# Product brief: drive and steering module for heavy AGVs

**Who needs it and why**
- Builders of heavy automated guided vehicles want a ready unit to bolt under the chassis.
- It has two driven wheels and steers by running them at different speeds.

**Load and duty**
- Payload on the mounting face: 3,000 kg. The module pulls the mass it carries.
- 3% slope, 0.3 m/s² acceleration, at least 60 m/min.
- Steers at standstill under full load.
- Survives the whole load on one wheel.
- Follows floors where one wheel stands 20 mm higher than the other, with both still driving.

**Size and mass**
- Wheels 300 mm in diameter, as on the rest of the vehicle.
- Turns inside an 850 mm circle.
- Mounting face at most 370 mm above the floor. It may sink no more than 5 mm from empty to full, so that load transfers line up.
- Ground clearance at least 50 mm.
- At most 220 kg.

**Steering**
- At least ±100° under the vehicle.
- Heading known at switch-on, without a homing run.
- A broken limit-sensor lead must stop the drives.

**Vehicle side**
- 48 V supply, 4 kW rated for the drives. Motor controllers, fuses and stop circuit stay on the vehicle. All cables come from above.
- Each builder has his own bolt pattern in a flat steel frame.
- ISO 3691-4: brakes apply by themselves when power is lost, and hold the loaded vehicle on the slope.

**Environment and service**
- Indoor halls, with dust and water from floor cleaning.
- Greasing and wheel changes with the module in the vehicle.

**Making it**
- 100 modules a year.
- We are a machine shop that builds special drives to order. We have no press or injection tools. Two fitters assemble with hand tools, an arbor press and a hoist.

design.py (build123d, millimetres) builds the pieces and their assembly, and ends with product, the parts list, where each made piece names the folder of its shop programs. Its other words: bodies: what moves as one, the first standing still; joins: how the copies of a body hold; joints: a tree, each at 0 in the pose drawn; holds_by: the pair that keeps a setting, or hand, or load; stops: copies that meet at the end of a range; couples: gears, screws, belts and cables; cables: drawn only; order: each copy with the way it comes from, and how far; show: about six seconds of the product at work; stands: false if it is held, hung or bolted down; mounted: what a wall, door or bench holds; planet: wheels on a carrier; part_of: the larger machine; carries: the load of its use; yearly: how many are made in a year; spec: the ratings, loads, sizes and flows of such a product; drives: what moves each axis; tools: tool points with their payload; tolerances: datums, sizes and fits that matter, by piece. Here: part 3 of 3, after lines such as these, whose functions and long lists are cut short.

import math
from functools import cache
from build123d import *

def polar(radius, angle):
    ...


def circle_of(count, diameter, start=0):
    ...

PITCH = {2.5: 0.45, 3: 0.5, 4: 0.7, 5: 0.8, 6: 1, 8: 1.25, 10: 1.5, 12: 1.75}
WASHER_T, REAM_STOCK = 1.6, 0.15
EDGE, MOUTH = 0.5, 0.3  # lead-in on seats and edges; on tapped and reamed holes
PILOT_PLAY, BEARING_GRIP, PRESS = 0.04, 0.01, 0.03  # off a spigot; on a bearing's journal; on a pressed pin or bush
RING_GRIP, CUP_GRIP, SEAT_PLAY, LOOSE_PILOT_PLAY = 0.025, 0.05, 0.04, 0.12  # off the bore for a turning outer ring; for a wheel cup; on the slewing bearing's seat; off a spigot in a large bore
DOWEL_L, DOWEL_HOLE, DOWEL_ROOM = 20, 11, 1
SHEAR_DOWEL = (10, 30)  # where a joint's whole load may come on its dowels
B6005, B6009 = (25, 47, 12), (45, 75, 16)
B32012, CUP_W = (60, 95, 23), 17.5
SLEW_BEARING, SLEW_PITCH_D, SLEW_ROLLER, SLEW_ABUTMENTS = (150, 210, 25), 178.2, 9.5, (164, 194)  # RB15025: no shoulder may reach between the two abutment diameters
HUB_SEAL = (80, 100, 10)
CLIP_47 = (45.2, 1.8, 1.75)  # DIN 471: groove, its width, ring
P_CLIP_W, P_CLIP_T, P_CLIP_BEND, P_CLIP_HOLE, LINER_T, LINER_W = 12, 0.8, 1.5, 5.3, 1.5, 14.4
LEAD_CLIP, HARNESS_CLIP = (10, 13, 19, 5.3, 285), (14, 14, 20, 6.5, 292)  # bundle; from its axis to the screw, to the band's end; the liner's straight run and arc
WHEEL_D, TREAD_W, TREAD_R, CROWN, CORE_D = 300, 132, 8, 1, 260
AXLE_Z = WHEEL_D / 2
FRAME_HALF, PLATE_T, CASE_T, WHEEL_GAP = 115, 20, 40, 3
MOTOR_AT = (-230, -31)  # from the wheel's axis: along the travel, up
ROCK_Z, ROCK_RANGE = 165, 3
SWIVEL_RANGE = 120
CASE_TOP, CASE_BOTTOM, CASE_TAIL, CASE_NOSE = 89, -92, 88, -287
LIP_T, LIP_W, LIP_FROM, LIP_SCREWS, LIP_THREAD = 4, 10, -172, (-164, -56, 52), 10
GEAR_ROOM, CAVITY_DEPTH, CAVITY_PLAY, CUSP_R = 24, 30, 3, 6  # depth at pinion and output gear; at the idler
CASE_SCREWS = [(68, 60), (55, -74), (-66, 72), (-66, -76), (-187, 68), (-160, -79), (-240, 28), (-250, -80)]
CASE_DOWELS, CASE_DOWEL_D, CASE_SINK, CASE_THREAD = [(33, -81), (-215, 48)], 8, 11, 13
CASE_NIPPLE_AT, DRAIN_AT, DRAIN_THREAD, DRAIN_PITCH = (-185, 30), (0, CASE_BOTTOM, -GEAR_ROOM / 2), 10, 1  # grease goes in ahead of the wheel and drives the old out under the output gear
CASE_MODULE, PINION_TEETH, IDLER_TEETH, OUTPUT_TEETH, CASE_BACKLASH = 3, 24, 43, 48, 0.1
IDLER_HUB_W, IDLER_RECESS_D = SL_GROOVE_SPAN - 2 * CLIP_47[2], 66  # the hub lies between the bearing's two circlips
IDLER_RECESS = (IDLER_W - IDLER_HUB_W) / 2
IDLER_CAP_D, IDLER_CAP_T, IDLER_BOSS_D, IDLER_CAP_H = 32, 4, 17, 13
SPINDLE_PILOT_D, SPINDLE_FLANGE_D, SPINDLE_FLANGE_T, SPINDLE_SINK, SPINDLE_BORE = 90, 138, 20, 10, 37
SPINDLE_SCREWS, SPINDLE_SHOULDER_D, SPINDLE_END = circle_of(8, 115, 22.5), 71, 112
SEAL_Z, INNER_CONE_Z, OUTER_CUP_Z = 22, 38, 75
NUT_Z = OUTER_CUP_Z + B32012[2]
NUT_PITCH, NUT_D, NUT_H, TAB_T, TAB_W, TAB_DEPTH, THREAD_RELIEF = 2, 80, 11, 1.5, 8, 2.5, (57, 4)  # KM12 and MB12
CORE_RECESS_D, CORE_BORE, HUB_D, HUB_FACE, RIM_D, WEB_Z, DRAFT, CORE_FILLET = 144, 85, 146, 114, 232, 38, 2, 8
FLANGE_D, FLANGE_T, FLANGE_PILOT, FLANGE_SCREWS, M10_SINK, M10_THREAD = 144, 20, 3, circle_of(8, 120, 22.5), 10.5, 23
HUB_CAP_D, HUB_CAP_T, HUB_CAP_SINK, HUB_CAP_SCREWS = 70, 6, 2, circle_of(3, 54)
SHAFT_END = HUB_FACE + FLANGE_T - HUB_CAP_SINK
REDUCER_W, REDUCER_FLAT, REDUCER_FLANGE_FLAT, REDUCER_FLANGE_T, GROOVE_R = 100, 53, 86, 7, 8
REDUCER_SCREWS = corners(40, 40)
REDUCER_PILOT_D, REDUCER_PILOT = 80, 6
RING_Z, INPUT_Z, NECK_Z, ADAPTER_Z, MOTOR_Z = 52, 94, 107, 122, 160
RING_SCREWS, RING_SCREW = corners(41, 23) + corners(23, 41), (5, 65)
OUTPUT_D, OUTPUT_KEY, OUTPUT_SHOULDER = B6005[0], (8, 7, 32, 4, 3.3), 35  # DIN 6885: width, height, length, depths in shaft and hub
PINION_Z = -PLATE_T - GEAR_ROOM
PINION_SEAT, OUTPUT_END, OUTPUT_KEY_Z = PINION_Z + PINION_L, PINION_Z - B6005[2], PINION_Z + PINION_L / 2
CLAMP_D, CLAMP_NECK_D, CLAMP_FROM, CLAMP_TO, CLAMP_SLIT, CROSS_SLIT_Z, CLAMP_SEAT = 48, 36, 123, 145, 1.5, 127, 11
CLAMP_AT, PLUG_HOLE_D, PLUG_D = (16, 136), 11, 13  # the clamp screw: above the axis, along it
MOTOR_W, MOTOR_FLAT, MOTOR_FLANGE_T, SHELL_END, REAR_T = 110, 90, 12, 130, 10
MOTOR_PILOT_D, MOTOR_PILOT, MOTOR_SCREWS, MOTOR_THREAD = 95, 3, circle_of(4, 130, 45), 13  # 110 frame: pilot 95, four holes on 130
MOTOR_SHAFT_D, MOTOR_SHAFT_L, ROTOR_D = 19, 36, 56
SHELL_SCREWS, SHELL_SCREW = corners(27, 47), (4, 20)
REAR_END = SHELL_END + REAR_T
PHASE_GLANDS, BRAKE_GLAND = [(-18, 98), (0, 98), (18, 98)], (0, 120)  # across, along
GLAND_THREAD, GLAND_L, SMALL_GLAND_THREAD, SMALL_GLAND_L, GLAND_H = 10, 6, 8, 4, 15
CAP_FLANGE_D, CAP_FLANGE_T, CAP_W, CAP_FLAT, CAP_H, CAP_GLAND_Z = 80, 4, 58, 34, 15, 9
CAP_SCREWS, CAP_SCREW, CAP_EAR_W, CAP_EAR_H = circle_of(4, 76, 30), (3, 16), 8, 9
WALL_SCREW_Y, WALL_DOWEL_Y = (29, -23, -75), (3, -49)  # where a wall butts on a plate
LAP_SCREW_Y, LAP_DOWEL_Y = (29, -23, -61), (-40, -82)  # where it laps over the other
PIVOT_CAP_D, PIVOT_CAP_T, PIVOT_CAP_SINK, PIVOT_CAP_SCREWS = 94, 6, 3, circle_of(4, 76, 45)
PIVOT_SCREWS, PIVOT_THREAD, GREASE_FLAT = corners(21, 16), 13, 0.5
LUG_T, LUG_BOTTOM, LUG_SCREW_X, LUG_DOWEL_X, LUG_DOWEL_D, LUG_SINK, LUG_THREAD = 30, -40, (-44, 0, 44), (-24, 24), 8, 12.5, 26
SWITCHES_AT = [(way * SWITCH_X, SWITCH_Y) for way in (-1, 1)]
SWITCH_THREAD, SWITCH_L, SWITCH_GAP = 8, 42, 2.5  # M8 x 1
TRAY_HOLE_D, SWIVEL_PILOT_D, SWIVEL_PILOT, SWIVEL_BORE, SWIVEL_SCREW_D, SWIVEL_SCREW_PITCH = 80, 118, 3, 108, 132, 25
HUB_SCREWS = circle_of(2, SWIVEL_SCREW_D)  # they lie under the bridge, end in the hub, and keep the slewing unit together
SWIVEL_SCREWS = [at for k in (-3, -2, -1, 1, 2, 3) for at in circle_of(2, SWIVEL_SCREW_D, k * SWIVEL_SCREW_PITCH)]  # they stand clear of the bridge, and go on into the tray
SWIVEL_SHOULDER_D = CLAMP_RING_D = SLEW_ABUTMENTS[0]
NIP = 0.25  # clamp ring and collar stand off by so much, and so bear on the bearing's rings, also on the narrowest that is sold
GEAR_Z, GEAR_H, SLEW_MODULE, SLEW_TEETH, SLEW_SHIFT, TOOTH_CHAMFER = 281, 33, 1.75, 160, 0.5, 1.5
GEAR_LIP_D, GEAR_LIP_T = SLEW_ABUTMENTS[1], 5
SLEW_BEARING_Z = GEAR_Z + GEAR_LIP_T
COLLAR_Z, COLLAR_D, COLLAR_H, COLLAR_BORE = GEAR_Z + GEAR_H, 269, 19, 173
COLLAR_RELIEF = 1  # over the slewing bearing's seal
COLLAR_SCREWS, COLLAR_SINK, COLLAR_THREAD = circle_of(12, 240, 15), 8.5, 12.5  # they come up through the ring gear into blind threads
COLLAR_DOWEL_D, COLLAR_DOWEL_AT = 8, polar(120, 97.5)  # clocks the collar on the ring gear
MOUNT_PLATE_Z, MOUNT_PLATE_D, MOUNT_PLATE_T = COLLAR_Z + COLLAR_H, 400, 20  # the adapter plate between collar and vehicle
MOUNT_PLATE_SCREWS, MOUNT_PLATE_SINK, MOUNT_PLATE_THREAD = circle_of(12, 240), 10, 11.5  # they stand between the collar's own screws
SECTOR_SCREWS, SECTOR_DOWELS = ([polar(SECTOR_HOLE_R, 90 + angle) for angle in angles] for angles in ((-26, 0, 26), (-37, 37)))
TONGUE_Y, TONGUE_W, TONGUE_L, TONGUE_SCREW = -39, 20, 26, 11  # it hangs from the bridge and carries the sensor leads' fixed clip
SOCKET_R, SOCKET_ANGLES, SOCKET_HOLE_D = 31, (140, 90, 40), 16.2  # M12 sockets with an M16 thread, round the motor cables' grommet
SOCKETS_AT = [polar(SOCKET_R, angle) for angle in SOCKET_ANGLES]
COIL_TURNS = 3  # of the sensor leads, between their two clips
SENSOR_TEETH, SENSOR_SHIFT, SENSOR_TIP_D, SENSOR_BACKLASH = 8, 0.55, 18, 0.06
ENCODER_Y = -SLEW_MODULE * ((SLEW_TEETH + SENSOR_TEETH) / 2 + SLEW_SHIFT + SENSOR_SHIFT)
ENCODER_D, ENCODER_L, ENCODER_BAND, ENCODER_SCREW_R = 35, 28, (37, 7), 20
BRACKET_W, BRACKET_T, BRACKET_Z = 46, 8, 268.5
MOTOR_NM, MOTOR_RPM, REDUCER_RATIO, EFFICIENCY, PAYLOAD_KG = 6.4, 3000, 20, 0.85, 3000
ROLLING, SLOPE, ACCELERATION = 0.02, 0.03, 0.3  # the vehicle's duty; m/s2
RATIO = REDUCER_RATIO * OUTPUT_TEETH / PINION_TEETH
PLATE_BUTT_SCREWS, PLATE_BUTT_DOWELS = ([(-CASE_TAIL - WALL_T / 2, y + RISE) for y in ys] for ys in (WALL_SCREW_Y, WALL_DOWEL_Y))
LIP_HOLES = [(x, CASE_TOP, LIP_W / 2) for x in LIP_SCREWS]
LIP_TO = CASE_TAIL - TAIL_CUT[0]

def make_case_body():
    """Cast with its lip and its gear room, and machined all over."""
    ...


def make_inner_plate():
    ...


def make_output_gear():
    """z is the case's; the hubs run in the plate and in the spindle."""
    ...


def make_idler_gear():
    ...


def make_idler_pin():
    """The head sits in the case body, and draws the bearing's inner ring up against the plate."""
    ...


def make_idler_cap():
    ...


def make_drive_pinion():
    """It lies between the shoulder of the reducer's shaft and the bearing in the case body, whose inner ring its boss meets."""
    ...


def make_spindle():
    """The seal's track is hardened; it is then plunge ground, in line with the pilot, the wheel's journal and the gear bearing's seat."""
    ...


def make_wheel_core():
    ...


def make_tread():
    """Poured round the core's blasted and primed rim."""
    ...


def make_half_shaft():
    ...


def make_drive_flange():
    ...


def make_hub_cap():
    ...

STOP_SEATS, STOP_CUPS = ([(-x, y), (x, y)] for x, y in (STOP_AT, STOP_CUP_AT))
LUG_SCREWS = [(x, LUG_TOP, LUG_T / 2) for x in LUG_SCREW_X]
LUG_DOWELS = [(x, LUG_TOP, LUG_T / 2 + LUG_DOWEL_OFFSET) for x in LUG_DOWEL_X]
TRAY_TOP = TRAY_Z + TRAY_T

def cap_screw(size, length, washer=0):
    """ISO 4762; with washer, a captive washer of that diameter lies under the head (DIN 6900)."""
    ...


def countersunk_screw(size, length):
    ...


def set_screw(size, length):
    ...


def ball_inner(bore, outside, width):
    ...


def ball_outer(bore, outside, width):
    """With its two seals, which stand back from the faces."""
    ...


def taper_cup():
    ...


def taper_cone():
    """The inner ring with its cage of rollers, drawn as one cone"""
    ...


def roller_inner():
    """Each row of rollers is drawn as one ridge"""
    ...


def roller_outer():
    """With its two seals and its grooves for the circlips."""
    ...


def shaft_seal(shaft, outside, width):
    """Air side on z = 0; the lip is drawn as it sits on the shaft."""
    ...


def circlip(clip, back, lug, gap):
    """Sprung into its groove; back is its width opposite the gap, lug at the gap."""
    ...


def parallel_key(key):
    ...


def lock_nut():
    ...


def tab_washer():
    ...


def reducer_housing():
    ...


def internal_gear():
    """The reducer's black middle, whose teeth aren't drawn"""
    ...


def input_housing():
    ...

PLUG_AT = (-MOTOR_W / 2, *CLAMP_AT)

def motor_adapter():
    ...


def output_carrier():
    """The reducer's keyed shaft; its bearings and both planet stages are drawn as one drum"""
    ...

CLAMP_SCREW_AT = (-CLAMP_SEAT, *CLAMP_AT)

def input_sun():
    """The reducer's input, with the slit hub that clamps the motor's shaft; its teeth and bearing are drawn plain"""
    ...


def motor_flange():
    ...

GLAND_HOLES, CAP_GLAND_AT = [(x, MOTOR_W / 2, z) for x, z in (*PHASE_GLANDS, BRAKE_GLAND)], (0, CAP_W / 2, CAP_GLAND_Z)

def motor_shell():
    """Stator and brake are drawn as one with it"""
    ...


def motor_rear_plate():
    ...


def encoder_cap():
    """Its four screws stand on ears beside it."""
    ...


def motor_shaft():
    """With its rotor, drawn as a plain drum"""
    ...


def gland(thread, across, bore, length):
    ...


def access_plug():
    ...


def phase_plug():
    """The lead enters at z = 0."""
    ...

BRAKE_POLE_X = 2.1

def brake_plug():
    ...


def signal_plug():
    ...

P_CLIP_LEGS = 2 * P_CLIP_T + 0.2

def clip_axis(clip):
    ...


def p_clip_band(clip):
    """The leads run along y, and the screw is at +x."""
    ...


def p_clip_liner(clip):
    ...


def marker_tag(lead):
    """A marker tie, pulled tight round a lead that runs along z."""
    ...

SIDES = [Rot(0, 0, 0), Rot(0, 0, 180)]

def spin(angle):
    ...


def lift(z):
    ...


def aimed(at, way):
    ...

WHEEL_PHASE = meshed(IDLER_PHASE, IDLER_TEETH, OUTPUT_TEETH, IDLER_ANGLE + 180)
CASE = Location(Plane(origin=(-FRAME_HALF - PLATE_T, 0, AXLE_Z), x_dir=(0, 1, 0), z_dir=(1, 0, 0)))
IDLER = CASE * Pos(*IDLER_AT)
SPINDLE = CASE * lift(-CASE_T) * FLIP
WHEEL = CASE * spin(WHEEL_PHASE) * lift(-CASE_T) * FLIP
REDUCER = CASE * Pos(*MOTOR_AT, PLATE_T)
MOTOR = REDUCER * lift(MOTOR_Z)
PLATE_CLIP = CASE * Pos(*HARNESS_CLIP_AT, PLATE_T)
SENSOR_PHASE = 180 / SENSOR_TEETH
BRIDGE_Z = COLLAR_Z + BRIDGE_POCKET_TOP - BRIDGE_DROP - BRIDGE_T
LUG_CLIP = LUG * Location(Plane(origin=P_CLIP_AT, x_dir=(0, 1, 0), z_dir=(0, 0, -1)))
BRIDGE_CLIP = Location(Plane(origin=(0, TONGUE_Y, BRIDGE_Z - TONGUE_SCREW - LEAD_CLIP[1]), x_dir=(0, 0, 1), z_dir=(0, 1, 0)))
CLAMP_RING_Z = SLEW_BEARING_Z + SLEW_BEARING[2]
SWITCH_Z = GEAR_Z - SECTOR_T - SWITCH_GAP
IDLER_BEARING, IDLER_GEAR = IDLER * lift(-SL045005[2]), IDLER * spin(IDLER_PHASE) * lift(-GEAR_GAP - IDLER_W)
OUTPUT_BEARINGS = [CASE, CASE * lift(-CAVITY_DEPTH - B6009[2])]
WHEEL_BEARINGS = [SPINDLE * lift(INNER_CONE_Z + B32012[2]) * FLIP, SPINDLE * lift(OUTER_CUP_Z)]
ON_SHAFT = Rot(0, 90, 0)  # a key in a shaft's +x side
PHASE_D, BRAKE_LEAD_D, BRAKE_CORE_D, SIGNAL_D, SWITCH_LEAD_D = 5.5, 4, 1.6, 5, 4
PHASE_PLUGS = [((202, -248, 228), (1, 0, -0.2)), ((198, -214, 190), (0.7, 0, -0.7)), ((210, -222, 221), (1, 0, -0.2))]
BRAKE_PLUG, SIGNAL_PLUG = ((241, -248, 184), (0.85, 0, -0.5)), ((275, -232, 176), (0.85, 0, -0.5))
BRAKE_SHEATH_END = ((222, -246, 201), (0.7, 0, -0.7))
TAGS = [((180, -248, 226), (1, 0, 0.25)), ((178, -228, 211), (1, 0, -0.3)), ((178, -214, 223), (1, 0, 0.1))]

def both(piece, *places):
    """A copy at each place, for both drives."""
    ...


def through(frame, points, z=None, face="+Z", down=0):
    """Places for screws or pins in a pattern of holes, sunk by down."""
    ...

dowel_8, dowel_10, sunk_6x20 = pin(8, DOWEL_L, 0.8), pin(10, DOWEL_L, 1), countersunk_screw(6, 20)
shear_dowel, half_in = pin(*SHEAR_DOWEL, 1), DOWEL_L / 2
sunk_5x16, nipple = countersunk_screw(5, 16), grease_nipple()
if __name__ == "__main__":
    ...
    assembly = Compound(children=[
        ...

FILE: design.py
        *both(cap_screw(10, 30), *through(CASE, PLATE_BUTT_SCREWS, 0, "-Z", M10_SINK)),  # Butt screw
        *both(dowel_10, *through(CASE, PLATE_BUTT_DOWELS, PLATE_T, down=half_in)),  # Butt dowel
        *both(make_inner_plate(), CASE),  # Inner plate
        *both(make_case_body(), CASE),  # Case body
        *both(cap_screw(8, 40), *through(CASE, CASE_SCREWS, -CASE_T, "-Z", CASE_SINK)),  # Case screw
        *both(dowel_8, *through(CASE, CASE_DOWELS, 0, down=half_in)),  # Case dowel
        *both(cap_screw(4, 12), *through(CASE, LIP_HOLES, face="+Y")),  # Lip screw
        *both(nipple, *through(CASE, [CASE_NIPPLE_AT], -CASE_T, "-Z")),  # Case nipple
        *both(set_screw(DRAIN_THREAD, 8), *through(CASE, [DRAIN_AT], face="-Y")),  # Drain plug
        *both(p_clip_band(HARNESS_CLIP), PLATE_CLIP),  # Harness clip band
        *both(p_clip_liner(HARNESS_CLIP), PLATE_CLIP),  # Harness clip liner
        *both(cap_screw(5, 10), PLATE_CLIP * Pos(HARNESS_CLIP[1], 0, P_CLIP_LEGS)),  # Harness clip screw
        *both(make_idler_pin(), IDLER),  # Idler pin
        *both(make_idler_cap(), IDLER * lift(PLATE_T)),  # Idler cap
        *both(cap_screw(8, 30, 16), IDLER * lift(PLATE_T + IDLER_CAP_H)),  # Idler screw
        *both(make_idler_gear(), IDLER_GEAR),  # Idler gear
        *both(circlip(CLIP_47, 4.9, 6.8, 6), *[IDLER_GEAR * lift(z) for z in (IDLER_RECESS - CLIP_47[2], IDLER_RECESS + IDLER_HUB_W)]),  # Idler circlip
        *both(roller_inner(), IDLER_BEARING),  # Idler bearing inner ring
        *both(roller_outer(), IDLER_BEARING),  # Idler bearing outer ring
        *both(make_output_gear(), CASE * spin(WHEEL_PHASE)),  # Output gear
        *both(ball_inner(*B6009), *OUTPUT_BEARINGS),  # Gear bearing inner ring
        *both(ball_outer(*B6009), *OUTPUT_BEARINGS),  # Gear bearing outer ring
        *both(make_spindle(), SPINDLE),  # Spindle
        *both(cap_screw(10, 25), *through(SPINDLE, SPINDLE_SCREWS, SPINDLE_FLANGE_T, down=SPINDLE_SINK)),  # Spindle screw
        *both(taper_cone(), *WHEEL_BEARINGS),  # Wheel bearing inner ring
        *both(taper_cup(), *WHEEL_BEARINGS),  # Wheel bearing outer ring
        *both(tab_washer(), SPINDLE * lift(NUT_Z)),  # Tab washer
        *both(lock_nut(), SPINDLE * lift(NUT_Z + TAB_T)),  # Lock nut
        *both(shaft_seal(*HUB_SEAL), WHEEL * lift(SEAL_Z + EDGE)),  # Hub seal
        *both(make_wheel_core(), WHEEL),  # Wheel core
        *both(make_tread(), WHEEL),  # Tread
        *both(make_half_shaft(), WHEEL),  # Half shaft
        *both(make_drive_flange(), WHEEL * lift(HUB_FACE)),  # Drive flange
        *both(cap_screw(10, 30), *through(WHEEL, FLANGE_SCREWS, HUB_FACE + FLANGE_T, down=M10_SINK)),  # Flange screw
        *both(make_hub_cap(), WHEEL * lift(SHAFT_END)),  # Hub cap
        *both(sunk_5x16, *through(WHEEL, HUB_CAP_SCREWS, SHAFT_END + HUB_CAP_T)),  # Hub cap screw
        *both(countersunk_screw(8, 20), WHEEL * lift(SHAFT_END + HUB_CAP_T)),  # Half shaft screw
        *both(make_drive_pinion(), REDUCER * lift(PINION_Z)),  # Drive pinion
        *both(parallel_key(OUTPUT_KEY), REDUCER * Pos(OUTPUT_D / 2 - OUTPUT_KEY[3], 0, OUTPUT_KEY_Z) * ON_SHAFT),  # Pinion key
        *both(ball_inner(*B6005), REDUCER * lift(OUTPUT_END)),  # Pinion bearing inner ring
        *both(ball_outer(*B6005), REDUCER * lift(OUTPUT_END)),  # Pinion bearing outer ring
        *both(reducer_housing(), REDUCER),  # Reducer housing
        *both(cap_screw(6, 20, 11), *through(REDUCER, REDUCER_SCREWS, REDUCER_FLANGE_T)),  # Reducer screw
        *both(output_carrier(), REDUCER),  # Output carrier
        *both(internal_gear(), REDUCER),  # Internal gear
        *both(input_sun(), REDUCER),  # Input sun
        *both(cap_screw(6, 25), *through(REDUCER, [CLAMP_SCREW_AT], face="-X")),  # Clamp screw
        *both(input_housing(), REDUCER),  # Input housing
        *both(cap_screw(*RING_SCREW), *through(REDUCER, RING_SCREWS, NECK_Z)),  # Ring screw
        *both(motor_adapter(), REDUCER),  # Motor adapter
        *both(access_plug(), *through(REDUCER, [PLUG_AT], face="-X")),  # Access plug
        *both(motor_flange(), MOTOR),  # Motor flange
        *both(cap_screw(6, 25, 11), *through(MOTOR, MOTOR_SCREWS, MOTOR_FLANGE_T)),  # Motor screw
        *both(motor_shell(), MOTOR),  # Motor shell
        *both(cap_screw(*SHELL_SCREW), *through(MOTOR, SHELL_SCREWS, REAR_END)),  # Shell rear screw
        *both(motor_shaft(), MOTOR),  # Motor shaft
        *both(motor_rear_plate(), MOTOR),  # Motor rear plate
        *both(encoder_cap(), MOTOR * lift(REAR_END)),  # Encoder cap
        *both(cap_screw(*CAP_SCREW), *through(MOTOR, CAP_SCREWS, REAR_END + CAP_EAR_H)),  # Encoder cap screw
        *both(gland(GLAND_THREAD, 13, PHASE_D + 0.3, GLAND_L), *through(MOTOR, GLAND_HOLES, face="+Y")),  # Motor gland
        *both(gland(SMALL_GLAND_THREAD, 10, SIGNAL_D + 0.3, SMALL_GLAND_L), *through(MOTOR * lift(REAR_END), [CAP_GLAND_AT], face="+Y")),  # Encoder gland
        *both(phase_plug(), *[aimed(*plug) for plug in PHASE_PLUGS]),  # Phase plug
        *both(brake_plug(), aimed(*BRAKE_PLUG)),  # Brake plug
        *both(signal_plug(), aimed(*SIGNAL_PLUG)),  # Encoder plug
        *both(marker_tag(PHASE_D), aimed(*TAGS[0]) * spin(-40)),  # Red tag
        *both(marker_tag(PHASE_D), aimed(*TAGS[1]) * spin(-140)),  # Blue tag
        *both(marker_tag(PHASE_D), aimed(*TAGS[2]) * spin(-70)),  # Yellow tag
    ])


# ---- The product
BLACK, ANODISED, BRIGHT, GROUND = "blackened steel", "#17181a anodised", "steel", "ground steel"

S355, C45, CRMO, CASE_STEEL, AL = "structural steel S355", "steel C45", "alloy steel 42CrMo4", "case-hardening steel 16MnCr5", "aluminium 6061-T6"


def thread(male, d, start, end, pitch=None):
    return {"male": male, "d": d, "pitch": pitch or PITCH[d], "from": [0, 0, start], "to": [0, 0, end]}


def made(material, finish, *names):
    return {name: {"folder": name.lower().replace(" ", "_"), "material": material, "finish": finish} for name in names}


def standard(size, *names, finish="zinc steel"):
    return {name: {"bought": size, "finish": finish} for name in names}


def bought(title, material, finish, grams, **more):
    return {"bought": title, "material": material, "finish": finish, "grams": grams, **more}


def bearing(name, title, inner_grams, outer_grams):
    return {f"{name} {ring} ring": bought(title, "bearing steel 100Cr6", GROUND, grams) for ring, grams in (("inner", inner_grams), ("outer", outer_grams))}


def dowel(d, length):
    return bought(f"hardened dowel pin {d} m6 x {length}, steel, ISO 8734", "steel", GROUND, round(0.00615 * d**2 * length, 1))


def washer_screw(size, length, grams):
    return bought(f"socket cap screw with captive washer DIN 6900 M{size}x{length}, 12.9, zinc flake coated", "steel", "zinc steel", grams, threads=[thread(True, size, 0, WASHER_T - length)])


SERVO = (f"brushless servo motor, 110 frame, 48 V, 2 kW, {MOTOR_NM} N m, {MOTOR_RPM} rpm, 50 A, shaft {MOTOR_SHAFT_D}, "
         "with 24 V spring-applied brake of 8 N m, absolute encoder and PT1000 temperature sensor")
PLANETARY = f"planetary reducer, 100 frame, two stages, {REDUCER_RATIO}:1, 150 N m rated, 300 N m peak, keyed shaft {OUTPUT_D}, greased for life, with clamp hub and adapter for a 110 frame"
SWIVEL_ENCODER = "multi-turn absolute encoder 35 mm, shaft 6, CANopen, 24 V"
SMALL_CLIP, LARGE_CLIP = (f"P-clip {clip[0]} mm, band {P_CLIP_W} wide, rubber-lined steel, M5" for clip in (LEAD_CLIP, HARNESS_CLIP))
SOCKET = "circular connector M12 A, 5 pins, panel, rear mount, 60 V, 4 A"
PIECES = {
    **made(S355, BLACK, "Inner plate", "Cross wall", "Pivot lug", "Stop sector", "Adapter plate"),
    **made("ductile iron", BLACK, "Case body"),
    **made(C45, BLACK, "Collar", "Ring gear", "Swivel hub", "Tray", "Pivot cap", "Drive flange", "Hub cap", "Idler cap", "Encoder pinion"),
    **made(CRMO, BRIGHT, "Spindle", "Half shaft", "Pivot pin", "Idler pin"),
    **made(CRMO, BLACK, "Clamp ring", "Stop bar"),
    **made(CASE_STEEL, BRIGHT, "Output gear", "Idler gear", "Drive pinion"),
    **made(AL, ANODISED, "Encoder bracket"),
    **made("phosphor bronze", "bronze", "Pivot bush"),
    **made("steel DC01", "zinc steel", "Socket bridge"),
    **made("ductile iron", "black paint", "Wheel core"),
    **made("rubber", "#cf5c16 rubber", "Tread"),
    # Screws are class 12.9 (countersunk: 10.9) and go in with thread-locker, which also seals the holes that reach the grease; the case's joint has a liquid gasket; neither is drawn
    **standard("ISO4762 M12x30", "Lug screw"), **standard("ISO4762 M10x30", "Butt screw", "Flange screw"), **standard("ISO4762 M10x25", "Spindle screw"),
    **standard("ISO4762 M8x40", "Case screw"), **standard("ISO4762 M8x35", "Collar screw"), **standard("ISO4762 M8x20", "Adapter plate screw"), **standard("ISO4762 M6x25", "Clamp screw"), **standard("ISO4762 M5x16", "Bracket screw"),
    **standard("ISO4762 M4x12", "Lip screw"), **standard("ISO4762 M4x6", "Bridge screw"), **standard("ISO4762 M2.5x8", "Encoder screw"),
    **standard("ISO10642 M10x65", "Swivel screw"), **standard("ISO10642 M10x25", "Hub screw"), **standard("ISO10642 M8x20", "Half shaft screw"), **standard("ISO10642 M5x16", "Hub cap screw", "Pivot pin screw"),
    **standard("ISO10642 M6x20", "Sector screw", "Pivot cap screw"), **standard("ISO4026 M2.5x3", "Pinion set screw"), **standard("ISO4035 M8x1", "Switch nut"), **standard("ISO4032 M5", "P-clip nut"),
    **standard("ISO2338 10x20", "Butt dowel", finish=GROUND),
    "Lug dowel": dowel(LUG_DOWEL_D, DOWEL_L), "Case dowel": dowel(CASE_DOWEL_D, DOWEL_L), "Lap dowel": dowel(*SHEAR_DOWEL), "Sector dowel": dowel(*SHEAR_DOWEL),
    "Collar dowel": dowel(COLLAR_DOWEL_D, DOWEL_L),
    "Drain plug": bought("taper screw plug DIN906 M10x1, steel, hexagon socket 5", "mild steel S235", BLACK, 3.9, threads=[{**thread(True, DRAIN_THREAD, 0, -8, DRAIN_PITCH), "taper": "1:16"}]),
    "Grommet": bought("rubber grommet for a 30 mm hole, 30 x 24, 2 mm panel", "rubber", "black rubber", 4.2, flexible=True),
    "Harness clip band": bought(LARGE_CLIP, "zinc steel", "zinc steel", 6.3), "Harness clip liner": bought(LARGE_CLIP, "rubber", "black rubber", 1.5, flexible=True), **standard("ISO4762 M5x10", "Harness clip screw"),
    "P-clip band": bought(SMALL_CLIP, "zinc steel", "zinc steel", 5.4), "P-clip liner": bought(SMALL_CLIP, "rubber", "black rubber", 1.1, flexible=True), "P-clip screw": washer_screw(5, 12, 4),
    "Lap screw": washer_screw(8, 35, 20), "Idler screw": washer_screw(8, 30, 19), "Reducer screw": washer_screw(6, 20, 7), "Motor screw": washer_screw(6, 25, 8),
    **bearing("Slewing bearing", "crossed roller bearing RB15025 UU, 150 x 210 x 25, sealed both sides, split outer ring with grease groove, 128 kN", 1480, 1680),
    **bearing("Wheel bearing", "taper roller bearing 32012, 60 x 95 x 23", 410, 200),
    **bearing("Gear bearing", "ball bearing 6009-2RS, 45 x 75 x 16", 130, 120),
    **bearing("Idler bearing", "double-row full-complement cylindrical roller bearing SL045005-PP, 25 x 47 x 30, sealed, with ring grooves, 65 kN", 135, 105),
    **bearing("Pinion bearing", "ball bearing 6005-2RS, 25 x 47 x 12", 40, 40),
    "Hub seal": bought("rotary shaft seal 80 x 100 x 10, type A, nbr", "rubber NBR", "black rubber", 62),
    "Idler circlip": bought("shaft circlip DIN 471 47 x 1.75", "spring steel", BLACK, 7.5, flexible=True),
    "Pinion key": bought("parallel key DIN6885 A 8 x 7 x 32, steel C45", C45, BRIGHT, 13.3),
    "Lock nut": bought("bearing lock nut KM12, M60 x 2", "steel", BLACK, 170, threads=[thread(False, B32012[0], 0, NUT_H, NUT_PITCH)]),
    "Tab washer": bought("tab washer MB12", "steel", BRIGHT, 25),
    **{name: bought("grease nipple DIN 71412 A M6", "steel", "zinc steel", 2.5, threads=[thread(True, 6, 0, -5.5)]) for name in ("Grease nipple", "Case nipple", "Slewing nipple")},
    "Access plug": bought("push-in plug for a hole of 11 mm", "rubber NBR", "black rubber", 0.4),
    "Reducer housing": bought(PLANETARY, "aluminium", "aluminium", 1050), "Internal gear": bought(PLANETARY, "steel", BLACK, 1500), "Input housing": bought(PLANETARY, "aluminium", ANODISED, 450),
    "Motor adapter": bought(PLANETARY, "aluminium", ANODISED, 630, threads=[{**thread(False, 6, 0, 0), "from": [*at, MOTOR_Z], "to": [*at, MOTOR_Z - MOTOR_THREAD]} for at in MOTOR_SCREWS]),
    "Ring screw": bought(PLANETARY, "steel", "zinc steel", 11), "Output carrier": bought(PLANETARY, "steel", GROUND, 1750),
    "Input sun": bought(PLANETARY, "steel", BRIGHT, 450, threads=[{**thread(False, 6, 0, 0), "from": [CLAMP_SLIT / 2, *CLAMP_AT], "to": [CLAMP_D / 2, *CLAMP_AT]}]),
    "Motor flange": bought(SERVO, "aluminium", ANODISED, 460), "Motor shell": bought(SERVO, "aluminium", ANODISED, 3800), "Motor rear plate": bought(SERVO, "aluminium", ANODISED, 300),
    "Encoder cap": bought(SERVO, "aluminium", ANODISED, 100), "Motor shaft": bought(SERVO, "steel", GROUND, 1500),
    "Shell rear screw": bought(SERVO, "steel", "zinc steel", 3), "Encoder cap screw": bought(SERVO, "steel", "zinc steel", 1),
    "Motor gland": bought(SERVO, "brass", "nickel", 12), "Encoder gland": bought(SERVO, "brass", "nickel", 7),
    "Swivel encoder": bought(SWIVEL_ENCODER, "aluminium", "black paint", 75), "Swivel encoder shaft": bought(SWIVEL_ENCODER, "stainless steel", BRIGHT, 6),
    "Limit switch": bought("inductive proximity switch M8 x 1, range 4 mm, PNP normally closed, 24 V", "brass", "nickel", 12, threads=[thread(True, SWITCH_THREAD, 0, 6.5 - SWITCH_L, 1)]),
    "Sensor socket": bought(SOCKET, "brass", "nickel", 20, threads=[thread(True, 16, 0, 10, 1.5)]),
    "Socket nut": bought("lock nut M16 x 1.5", "brass", "nickel", 2.8, threads=[thread(False, 16, 0, 3, 1.5)]),
    "Phase plug": bought("single-pole plug, 7 mm contact, 150 A, with sleeve", "PA6, brass contact", "#c8282d plastic", 11),
    "Brake plug": bought("keyed plug, 2 poles, 4.2 mm pitch, 9 A", "PA6", "white plastic", 1.5),
    "Encoder plug": bought("keyed circular plug, 12 poles, 2 A", "PA6", "dark grey plastic", 6),
    **{f"{colour} tag": bought("marker cable tie 2.5 x 100", "PA6", f"{colour.lower()} plastic", 0.5, flexible=True) for colour in ("Red", "Blue", "Yellow")},
}

# Copies of a piece in one drive, where there are several
PER_SIDE = {"Lug screw": len(LUG_SCREWS), "Lug dowel": len(LUG_DOWELS), "Pivot cap screw": len(PIVOT_CAP_SCREWS), "Lap screw": len(LAP_SCREW_Y), "Butt screw": len(WALL_SCREW_Y),
            "Lap dowel": len(LAP_DOWEL_Y), "Butt dowel": len(WALL_DOWEL_Y), "Case screw": len(CASE_SCREWS), "Case dowel": len(CASE_DOWELS), "Lip screw": len(LIP_SCREWS), "Idler circlip": 2,
            **{f"{name} bearing {ring} ring": 2 for name in ("Gear", "Wheel") for ring in ("inner", "outer")},
            "Pivot pin screw": len(PIVOT_SCREWS), "Spindle screw": len(SPINDLE_SCREWS), "Flange screw": len(FLANGE_SCREWS), "Hub cap screw": len(HUB_CAP_SCREWS),
            "Reducer screw": len(REDUCER_SCREWS), "Ring screw": len(RING_SCREWS), "Motor screw": len(MOTOR_SCREWS), "Shell rear screw": len(SHELL_SCREWS), "Encoder cap screw": len(CAP_SCREWS),
            "Motor gland": len(GLAND_HOLES), "Phase plug": len(PHASE_PLUGS)}
REDUCER_CASE = "Reducer housing", "Internal gear", "Input housing", "Ring screw", "Motor adapter"
MOTOR_CASE = "Motor flange", "Motor shell", "Motor rear plate", "Shell rear screw", "Encoder cap", "Encoder cap screw", "Motor gland", "Encoder gland"


def numbered(name, count):
    return [f"{name}-{k + 1}" for k in range(count)]


class Drive:
    """Names, places, joints and steps of one of the two drives."""

    def __init__(self, side):
        self.side, self.name, self.turn = side, ("left", "right")[side], SIDES[side]
        self.inboard, self.outboard = self.way(1, 0, 0), self.way(-1, 0, 0)
        self.front, self.behind = self.way(0, -1, 0), self.way(0, 1, 0)

    def one(self, piece, k=0):
        return f"{piece}-{self.side * PER_SIDE.get(piece, 1) + k + 1}"

    def all(self, *pieces):
        return [self.one(piece, k) for piece in pieces for k in range(PER_SIDE.get(piece, 1))]

    def rings(self, name, k=0):
        return [self.one(f"{name} bearing {ring} ring", k) for ring in ("inner", "outer")]

    def way(self, x, y, z):
        return [-x, -y, z] if self.side else [x, y, z]

    def at(self, place):
        return [round(v, 4) for v in (self.turn * place).position]

    def body(self, name):
        return f"{self.name} {name}"

    def frame(self):
        return self.all("Cross wall", "Pivot bush", "Pivot cap", "Pivot cap screw", "Grease nipple", "Stop bar", "Lap screw", "Lap dowel", "Butt screw", "Butt dowel", "Inner plate", "Case body", "Case screw",
                        "Case dowel", "Lip screw", "Case nipple", "Drain plug", "Harness clip band", "Harness clip liner", "Harness clip screw",
                        "Idler pin", "Idler cap", "Idler screw", "Idler bearing inner ring", "Gear bearing outer ring", "Spindle", "Spindle screw",
                        "Wheel bearing inner ring", "Tab washer", "Lock nut", "Pinion bearing outer ring", *REDUCER_CASE, "Reducer screw", "Access plug", *MOTOR_CASE, "Motor screw",
                        "Phase plug", "Brake plug", "Encoder plug", "Red tag", "Blue tag", "Yellow tag")

    def bodies(self):
        return {
            self.body("wheel"): self.all("Wheel core", "Tread", "Wheel bearing outer ring", "Hub seal", "Drive flange", "Flange screw", "Hub cap", "Hub cap screw", "Half shaft screw", "Half shaft", "Output gear", "Gear bearing inner ring"),
            self.body("idler"): self.all("Idler gear", "Idler circlip", "Idler bearing outer ring"),
            self.body("output carrier"): self.all("Output carrier", "Drive pinion", "Pinion key", "Pinion bearing inner ring"),
            self.body("rotor"): self.all("Motor shaft", "Input sun", "Clamp screw"),
        }

    def joints(self):
        hinge = lambda name, place: {"name": self.body(name), "type": "hinge", "on": "frame", "moves": self.body(name), "at": self.at(place), "axis": [1, 0, 0]}
        return [hinge("wheel", SPINDLE * lift(WHEEL_GAP + TREAD_W / 2)), hinge("idler", IDLER * lift(-CAVITY_DEPTH / 2)), hinge("output carrier", REDUCER * lift(RING_Z / 2)), hinge("rotor", MOTOR * lift(SHELL_END / 2))]

    def couples(self):
        mesh = lambda follows, drive, ratio, *pieces, **more: {"follows": self.body(follows), "drive": self.body(drive), "ratio": ratio, "between": self.all(*pieces), **more}
        return [mesh("idler", "wheel", -OUTPUT_TEETH / IDLER_TEETH, "Idler gear", "Output gear"), mesh("output carrier", "idler", -IDLER_TEETH / PINION_TEETH, "Drive pinion", "Idler gear"),
                mesh("rotor", "output carrier", REDUCER_RATIO, "Input sun", "Output carrier", unit=True)]

    def joins(self):
        one = self.one
        # Dowels (m6) and the seal's rubber case are drawn at their nominal size
        pressed = [("Pivot pin", "Pivot lug"), ("Lug dowel", "Pivot lug"), ("Pivot bush", "Cross wall"), ("Lap dowel", "Cross wall"), ("Butt dowel", "Inner plate"),
                   ("Case dowel", "Inner plate"), ("Idler bearing outer ring", "Idler gear"), ("Gear bearing inner ring", "Output gear"), ("Wheel bearing outer ring", "Wheel core"), ("Hub seal", "Wheel core"),
                   ("Access plug", "Motor adapter"), ("Drive pinion", "Output carrier"), ("Pinion bearing inner ring", "Output carrier")]
        return [*[[copy, one(host), "press"] for piece, host in pressed for copy in self.all(piece)], [one("Tread"), one("Wheel core"), "overmould"], [one("Input sun"), one("Motor shaft"), "clamp"]]

    def put(self, way, travel, *pieces):
        """One step for each piece named, with all its copies; a list is put as it stands."""
        return [{"put": self.all(p) if isinstance(p, str) else p, **({"from": way, "travel": travel} if way else {})} for p in pieces]

    def group(self, name, way, travel, *steps):
        return [{"group": self.body(name), "steps": [step for some in steps for step in some]}, {"put": ["@" + self.body(name)], "from": way, "travel": travel}]

    def lug_steps(self):
        put = self.put
        return [*self.group("lug", BELOW, 40, put(None, 0, "Pivot lug"), put(self.behind, 70, "Pivot pin", "Pivot pin screw"), put(ABOVE, 30, "Lug dowel")), *put(ABOVE, 50, "Lug screw")]

    def frame_steps(self):
        put = self.put
        wall = self.group("wall", self.inboard, 30, put(None, 0, "Cross wall"), put(self.behind, 40, "Pivot bush", "Lap dowel"))
        return self.group("frame half", self.front, 400, put(None, 0, "Inner plate"), put(self.inboard, 30, "Butt dowel", self.all("Harness clip band", "Harness clip liner"), "Harness clip screw"),
                          put(self.outboard, 30, "Case dowel"), wall, put(self.outboard, 50, "Butt screw"))

    def case_steps(self):
        put, group, one, inboard, outboard = self.put, self.group, self.one, self.inboard, self.outboard
        idler = group("idler with bearings", inboard, 70, put(None, 0, "Idler gear"), put(outboard, 40, self.rings("Idler"), [one("Idler circlip", 0)]), put(inboard, 30, [one("Idler circlip", 1)]))
        stage = group("reducer with pinion", inboard, 80, put(None, 0, self.all(*REDUCER_CASE, "Output carrier", "Input sun")), put(self.behind, 20, "Pinion key"), put(outboard, 60, "Drive pinion", self.rings("Pinion")))
        screws = self.all("Reducer screw")  # they drop into the grooves at the reducer's corners
        flange = [{"put": pair, "path": [self.way(25, 0, 0), [0, 0, way * 200]]} for pair, way in ((screws[:2], 1), (screws[2:], -1))]
        return [*put(self.front, 60, "Lap screw", "Pivot cap", "Pivot cap screw", "Grease nipple"), *stage, *flange,
                *group("idler on its pin", outboard, 50, put(None, 0, "Idler pin"), idler), *put(inboard, 40, "Idler cap", "Idler screw"),
                *group("output gear with bearings", outboard, 70, put(None, 0, "Output gear"), put(inboard, 30, self.rings("Gear", 0)), put(outboard, 30, self.rings("Gear", 1))),
                *put(outboard, 70, "Case body", "Case screw", "Case nipple"), *put(ABOVE, 30, "Lip screw"), *put(BELOW, 20, "Drain plug"), *put(outboard, 40, "Spindle", "Spindle screw")]

    def wheel_steps(self):
        put, outboard = self.put, self.outboard
        wheel = self.group("wheel with bearing", outboard, 130, put(None, 0, "Wheel core"), [{"put": self.all("Tread"), "in_place": "poured"}], put(self.inboard, 70, self.rings("Wheel", 0), "Hub seal"))
        return [*wheel, *put(outboard, 80, self.rings("Wheel", 1), "Tab washer", "Lock nut"), *put(outboard, 200, "Half shaft"), *put(outboard, 50, "Drive flange", "Flange screw", "Hub cap", "Hub cap screw", "Half shaft screw")]

    def motor_steps(self):
        put = self.put
        return [*put(self.inboard, 50, self.all(*MOTOR_CASE, "Motor shaft"), "Motor screw"), *put(self.front, 80, "Clamp screw", "Access plug"),
                *put(self.front, 100, "Phase plug", "Brake plug", "Encoder plug"), *[{"put": self.all(f"{colour} tag"), "in_place": "tied"} for colour in ("Red", "Blue", "Yellow")]]

    def cables(self):
        def lead(d, finish, inside, gland_top, *route):
            points = [("frame", self.at(MOTOR * Pos(*inside)), ABOVE), ("frame", self.at(MOTOR * Pos(*gland_top)), ABOVE), *[("frame", self.way(*p), self.way(*w)) for p, w in route]]
            return {"d": d, "finish": finish, "through": [list(p) for p in points]}

        foot, top, leads = MOTOR_W / 2 - GLAND_L, MOTOR_W / 2 + GLAND_H, []
        for colour, (x, z), tag, (plug, way) in zip(("red", "blue", "yellow"), PHASE_GLANDS, TAGS, PHASE_PLUGS):
            end = tuple(Vector(plug) + 3 * Vector(way).normalized())
            leads.append(lead(PHASE_D, f"{colour} plastic", (x, foot, z), (x, top, z), tag, (end, way)))
        x, z = BRAKE_GLAND
        leads.append(lead(BRAKE_LEAD_D, "black rubber", (x, foot, z), (x, top, z), ((190, -238, 217), (1, -0.2, 0)), BRAKE_SHEATH_END))
        for colour, side in (("red", 1), ("black", -1)):
            ends = ((BRAKE_SHEATH_END, BRAKE_CORE_D / 2), (BRAKE_PLUG, BRAKE_POLE_X))
            leads.append({"d": BRAKE_CORE_D, "finish": f"{colour} plastic", "through": [["frame", self.at(aimed(*end) * Pos(side * off, 0)), self.way(*end[1])] for end, off in ends]})
        z = REAR_END + CAP_GLAND_Z
        leads.append(lead(SIGNAL_D, "black rubber", (0, CAP_W / 2 - SMALL_GLAND_L, z), (0, CAP_W / 2 + GLAND_H, z), ((230, -231, 196), (1, 0, 0)), SIGNAL_PLUG))
        return leads


ABOVE, BELOW, FRONT = [0, 0, 1], [0, 0, -1], [0, -1, 0]
LEFT, RIGHT = DRIVES = Drive(0), Drive(1)


def steps(way, travel, *puts):
    return [{"put": put if isinstance(put, list) else [put], "from": way, "travel": travel} for put in puts]


def routed(d, finish, start_way, end_way, *points):
    """A cable through points (body, x, y, z), each passed in the direction from the one before to the one after."""
    places = [Vector(p[1:]) for p in points]
    ways = [start_way, *[[round(v, 2) for v in ((c - b).normalized() + (b - a).normalized()).normalized()] for a, b, c in zip(places, places[1:], places[2:])], end_way]
    return {"d": d, "finish": finish, "through": [[p[0], [round(v, 2) for v in p[1:]], way] for p, way in zip(points, ways)]}


def on_body(body, *points):
    return [(body, *p) for p in points]


SOCKET_END, COIL_R = BRIDGE_Z - 13, -TONGUE_Y - clip_axis(LEAD_CLIP)


def coiled(across, up, socket, dip):
    """A lead's way from the lug's clip up round the swivel's axis to the bridge's clip, and on under the bridge to its socket. The coil only winds and unwinds by a third of a turn."""
    clipped = lambda clip: [(clip * Pos(up, along, clip_axis(LEAD_CLIP) + across)).position for along in (P_CLIP_W, 0, -P_CLIP_W)]
    count, low, high, radius = 8 * COIL_TURNS, LUG_CLIP.position.Z + up, BRIDGE_CLIP.position.Z + up, COIL_R - across
    turns = [(*polar(radius, -90 - 45 * k), low + (high - low) * k / count) for k in range(count)]
    tail = [(*polar(radius, angle), SOCKET_END - dip) for angle in range(SOCKET_ANGLES[socket] + 45, 230, 45)]
    bend = (*polar((radius + SOCKET_R) / 2, SOCKET_ANGLES[socket] + 12), SOCKET_END - 0.7 * dip)
    return [*on_body("carrier", *clipped(LUG_CLIP), *turns[:count // 2]), *on_body("mount", *turns[count // 2:], *clipped(BRIDGE_CLIP), *tail[::-1], bend, (*SOCKETS_AT[socket], SOCKET_END))]


HANK = Location(Plane(origin=(48, -149, 191), x_dir=(0, 1, 0), z_dir=(5, 0, -3)))  # where the encoder lead's spare length is tied
HANK_STRANDS, HANK_TIE_D, TIE_D = [(HANK * Pos(*at)).position for at in circle_of(5, 9, 18)], 15, 1.2
SENSOR_CABLES = [
    routed(SWITCH_LEAD_D, "grey plastic", BELOW, ABOVE, ("carrier", *SWITCHES_AT[0], SWITCH_Z - SWITCH_L),
           *on_body("frame", (-45, -119, 213), (-26, -124, 205), (-4, -124, 210), (22, -124, 221), (52, -122, 226), (76, -112, 226), (84, -88, 226), (86, -62, 214)),
           *on_body("carrier", (89, -50, 184), (86, -50, 152)), *coiled(-2.2, -1.9, 1, 22)),
    routed(SWITCH_LEAD_D, "grey plastic", BELOW, ABOVE, ("carrier", *SWITCHES_AT[1], SWITCH_Z - SWITCH_L),
           *on_body("frame", (57, -119, 214), (74, -128, 204), (86, -132, 186), (106, -130, 187), (127, -122, 200), (132, -106, 230), (136, -80, 252), (150, -68, 255), (162, -82, 245), (152, -112, 221), (122, -122, 211),
                    (98, -106, 220), (92, -80, 222), (91, -56, 210)), *on_body("carrier", (91, -45, 184), (86, -45, 152)), *coiled(2.2, -1.9, 2, 22)),
    routed(SIGNAL_D, "black rubber", BELOW, ABOVE, ("carrier", 6, ENCODER_Y + 10, BRACKET_Z - ENCODER_L),
           *on_body("frame", (18, -138, 217), HANK_STRANDS[0], (78, -143, 180), (112, -144, 170), (138, -146, 154), (132, -148, 130), (104, -148, 140), (72, -146, 167), HANK_STRANDS[4],
                    (24, -143, 190), (4, -143, 193), (-3, -144, 209), (9, -146, 223), (29, -147, 213), HANK_STRANDS[1], (80, -151, 177), (108, -156, 164), (126, -160, 146), (112, -162, 127), (88, -158, 144),
                    (68, -153, 170), HANK_STRANDS[3], (24, -154, 185), (8, -157, 199), (19, -158, 216), (36, -156, 208), HANK_STRANDS[2], (68, -156, 187), (84, -148, 203), (82, -141, 226), (61, -137, 237),
                    (42, -133, 224), (48, -128, 203), (68, -119, 207), (72, -104, 223), (77, -78, 224), (80, -56, 208)), *on_body("carrier", (83, -48, 182), (80, -48, 156)), *coiled(0, 2.4, 0, 17)),
]
HANK_TIE = routed(TIE_D, "black plastic", [0, 1, 0], [0, 1, 0], *on_body("frame", *[(HANK * Pos(*polar(HANK_TIE_D / 2, 45 * k - 90))).position for k in range(9)]))
HALF_TRACK = FRAME_HALF + PLATE_T + CASE_T + WHEEL_GAP + TREAD_W / 2
WHEEL_NM, MODULE_KG = round(MOTOR_NM * RATIO * EFFICIENCY), 175
WHEEL_KG = (PAYLOAD_KG + MODULE_KG) / 2
WHEEL_N, DUTY_NM = round(9.81 * WHEEL_KG), round(WHEEL_KG * (9.81 * (ROLLING + SLOPE) + ACCELERATION) * AXLE_Z / 1000)


def steered(swivel, travel):
    """The wheels turn together to travel, and against each other to swing the module under the vehicle."""
    differential = round(swivel * HALF_TRACK / AXLE_Z)
    return {"swivel": swivel, "left wheel": travel + differential, "right wheel": travel - differential}


product = {
    "name": "AGV differential drive and steering module, 300 mm wheels, 3 t",
    "yearly": 100,
    "part_of": "heavy automated guided vehicle",
    "stands": False,
    "mounted": ["Adapter plate-1"],
    "pieces": PIECES,
    "bodies": {
        "mount": ["Collar-1", "Adapter plate-1"],
        "carrier": ["Tray-1", "Swivel hub-1", "Clamp ring-1", "Slewing bearing inner ring-1", *numbered("Swivel screw", len(SWIVEL_SCREWS)), *numbered("Hub screw", len(HUB_SCREWS)), "Encoder bracket-1", "Swivel encoder-1",
                    "P-clip band-1", "P-clip liner-1", "P-clip screw-1",
                    *[copy for name in ("Bracket screw", "Encoder screw", "Limit switch", "Switch nut") for copy in numbered(name, 2)],
                    *[copy for drive in DRIVES for copy in drive.all("Pivot lug", "Pivot pin", "Pivot pin screw", "Lug screw", "Lug dowel")]],
        "encoder pinion": ["Encoder pinion-1", "Swivel encoder shaft-1", "Pinion set screw-1"],
        "frame": LEFT.frame() + RIGHT.frame(),
        **LEFT.bodies(), **RIGHT.bodies(),
    },
    "joins": [*LEFT.joins(), *RIGHT.joins(), ["Collar dowel-1", "Ring gear-1", "press"],
              *[[copy, host, "press"] for copy in numbered("Sector dowel", len(SECTOR_DOWELS)) for host in ("Ring gear-1", "Stop sector-1")]],
    "joints": [
        {"name": "swivel", "type": "hinge", "on": "mount", "moves": "carrier", "at": [0, 0, SLEW_BEARING_Z + SLEW_BEARING[2] / 2], "axis": [0, 0, 1], "range": [-SWIVEL_RANGE, SWIVEL_RANGE]},
        {"name": "encoder pinion", "type": "hinge", "on": "carrier", "moves": "encoder pinion", "at": [0, ENCODER_Y, BRACKET_Z], "axis": [0, 0, 1]},
        {"name": "rock", "type": "hinge", "on": "carrier", "moves": "frame", "at": [0, 0, ROCK_Z], "axis": [0, 1, 0], "range": [-ROCK_RANGE, ROCK_RANGE], "holds_by": "load"},
        *LEFT.joints(), *RIGHT.joints(),
    ],
    "stops": [*[{"joint": "swivel", "at": way * SWIVEL_RANGE, "between": ["Tray-1", "Stop sector-1"]} for way in (-1, 1)],
              *[{"joint": "rock", "at": way * ROCK_RANGE, "between": [drive.one("Stop bar"), "Pivot lug-1"]} for way, drive in zip((1, -1), DRIVES)]],
    "couples": [{"follows": "encoder pinion", "drive": "swivel", "ratio": SLEW_TEETH / SENSOR_TEETH, "between": ["Encoder pinion-1", "Ring gear-1"], "planet": True}, *LEFT.couples(), *RIGHT.couples()],
    "drives": [{"joint": drive.body("wheel"), "by": drive.all("Motor shell", "Motor shaft"), "rated": WHEEL_NM, "peak": 2 * WHEEL_NM, "speed": 6 * MOTOR_RPM / RATIO, "brake": True} for drive in DRIVES],
    "tools": [{"on": "Adapter plate-1", "at": [0, 0, MOUNT_PLATE_Z + MOUNT_PLATE_T], "payload_kg": PAYLOAD_KG}],
    "carries": [{"on": [drive.one("Tread") for drive in DRIVES], "newtons": 2 * WHEEL_N, "way": ABOVE}],  # the floor pushes the rated load up through wheels, frame, pivots, slewing bearing and collar to the adapter plate
    # Rails, all from the vehicle, whose servo drives, fuses, contactor and stop button are no part of the module:
    #   48 V battery, 50 A a motor and 100 A at peak, fused: a servo drive for each motor, by three 10 mm2 FEP leads (red, blue, yellow) from the phase plugs through their glands to the motor.
    #   24 V, 1.5 A: each brake (0.63 A) from its drive's brake output, by a two-core lead from the white plug. The stop button takes the torque off both drives and this rail off both brakes.
    #   24 V, 0.1 A: the swivel encoder (CANopen) and the two limit switches (controller inputs), each by its own lead from an M12 socket on the bridge, slack for the whole swivel.
    #     Each lead has 0.65 m in the coil between the two P-clips, so that the swivel turns it by 180 degrees a metre.
    #     The switches are inductive: they see the stop sector 9 degrees before it strikes, and nothing touches them. They are normally closed: a broken lead or a lost rail stops the drives as the limit does.
    #   5 V, 0.2 A: each motor's encoder from its drive's feedback input, by a twelve-core cable from the encoder plug (supply; A, B, index and absolute angle as RS-422 pairs;
    #     the winding's PT1000, on which the drive cuts its current at 130 C).
    #   The vehicle's cables for the ten motor plugs hang free through the bridge's grommet and down the middle of the coil; each motor's five rise to a harness clip, and pass over the wall to their plugs.
    "cables": [*LEFT.cables(), *RIGHT.cables(), *SENSOR_CABLES, HANK_TIE],
    "order": [
        {"put": ["Tray-1"]}, *LEFT.lug_steps(), *steps(RIGHT.front, 30, ["P-clip band-1", "P-clip liner-1"], "P-clip screw-1"), *RIGHT.lug_steps(),
        *steps(FRONT, 40, "Encoder bracket-1", numbered("Bracket screw", 2)),
        *steps(BELOW, 40, ["Swivel encoder-1", "Swivel encoder shaft-1"], numbered("Encoder screw", 2)),
        *steps(ABOVE, 30, "Encoder pinion-1"), *steps([*polar(1, SENSOR_PHASE - 90), 0], 20, "Pinion set screw-1"),
        *LEFT.frame_steps(), *steps(RIGHT.front, 220, numbered("Stop bar", len(STOP_SEATS))), *RIGHT.frame_steps(),
        *[step for build in (Drive.case_steps, Drive.motor_steps, Drive.wheel_steps) for drive in DRIVES for step in build(drive)],
        {"group": "slewing unit", "steps": [
            {"put": ["Swivel hub-1"]},
            {"group": "ring", "steps": [{"put": ["Ring gear-1"]}, *steps(BELOW, 40, "Slewing nipple-1"), *steps(ABOVE, 40, "Collar dowel-1", ["Slewing bearing outer ring-1", "Slewing bearing inner ring-1"])]},
            *steps(ABOVE, 60, "@ring", "Clamp ring-1", numbered("Hub screw", len(HUB_SCREWS))),
            {"group": "bridge", "steps": [{"put": ["Socket bridge-1"]}, *steps(RIGHT.front, 30, ["P-clip band-2", "P-clip liner-2"], "P-clip screw-2"), *steps(FRONT, 20, "P-clip nut-1"),
                                          *steps(BELOW, 40, numbered("Sensor socket", len(SOCKETS_AT))), *steps(ABOVE, 40, numbered("Socket nut", len(SOCKETS_AT)), "Grommet-1")]},
            {"group": "collar", "steps": [{"put": ["Collar-1"]}, *steps(BELOW, 40, "@bridge", numbered("Bridge screw", 2))]},
            *steps(ABOVE, 80, "@collar"),
            *steps(BELOW, 50, numbered("Collar screw", len(COLLAR_SCREWS)), "Stop sector-1", numbered("Sector screw", len(SECTOR_SCREWS)), numbered("Sector dowel", len(SECTOR_DOWELS)))]},
        *steps(ABOVE, 80, "@slewing unit", numbered("Swivel screw", len(SWIVEL_SCREWS))),
        *steps(BELOW, 25, numbered("Limit switch", 2), numbered("Switch nut", 2)),
        *steps(ABOVE, 40, "Adapter plate-1", numbered("Adapter plate screw", len(MOUNT_PLATE_SCREWS))),
    ],
    "show": [
        {"move": steered(0, 360), "seconds": 1.5},
        {"move": steered(90, 360), "seconds": 1.2},
        {"move": steered(90, 630), "seconds": 1},
        {"move": steered(-60, 630), "seconds": 1.6},
        {"move": steered(0, 720), "seconds": 1},
        {"move": {"rock": ROCK_RANGE}, "seconds": 0.4}, {"move": {"rock": -ROCK_RANGE}, "seconds": 0.6}, {"move": {"rock": 0}, "seconds": 0.4},
    ],
    "tolerances": {  # the plate's thickness sets the room in the cross wall's groove
        "Inner plate": {"general": "ISO 2768-mK", "datums": [[LIP_TO, 0, 0], [0, B6009[1] / 2, B6009[2] / 2], [MOTOR_AT[0], MOTOR_AT[1] + REDUCER_PILOT_D / 2, PLATE_T / 2]],
                        "features": [{"at": [CASE_TAIL, 0, PLATE_T], "place": 0.03}]},
        # the depth of the seat and the lengths of spigot and journal set the nip on the slewing bearing's rings
        "Ring gear": {"general": "ISO 2768-mK", "datums": [[0, (GEAR_LIP_D + SLEW_BEARING[1]) / 4, GEAR_LIP_T], [0, (SLEW_BEARING[1] + SEAT_PLAY) / 2, GEAR_H / 2], [*COLLAR_DOWEL_AT, GEAR_H - DOWEL_HOLE / 2]],
                      "features": [{"at": [(SLEW_BEARING[1] + COLLAR_D) / 4, 0, GEAR_H], "place": 0.07}]},
        "Collar": {"general": "ISO 2768-mK", "datums": [[0, (GEAR_LIP_D + SLEW_BEARING[1]) / 4, CLAMP_RING_Z - COLLAR_Z], [0, (SLEW_BEARING[1] - PILOT_PLAY) / 2, -COLLAR_RELIEF], [*COLLAR_DOWEL_AT, DOWEL_HOLE / 2]],
                   "features": [{"at": [(SLEW_BEARING[1] + COLLAR_D) / 4, 0, NIP], "place": 0.03}]},
        "Swivel hub": {"general": "ISO 2768-mK", "datums": [[0, (SLEW_BEARING[0] + SWIVEL_SHOULDER_D) / 4, SLEW_BEARING_Z - TRAY_TOP], [0, (SLEW_BEARING[0] - BEARING_GRIP) / 2, SLEW_BEARING_Z - TRAY_TOP + SLEW_BEARING[2] / 2]],
                       "features": [{"at": [0, SWIVEL_SCREW_D / 2, CLAMP_RING_Z - NIP - TRAY_TOP], "place": 0.07}]},
        "together": [["Ring gear", "Stop sector"]]},
    "spec": {"grams": 210000, "volts": 48, "watts": 4000,
             "loads": [*[{"joint": drive.body("wheel"), "newton_metres": DUTY_NM} for drive in DRIVES],
                       *[{"on": drive.one("Tread"), "newtons": WHEEL_N, "way": ABOVE, "at": drive.way(-HALF_TRACK, 0, 0)} for drive in DRIVES]]},
}
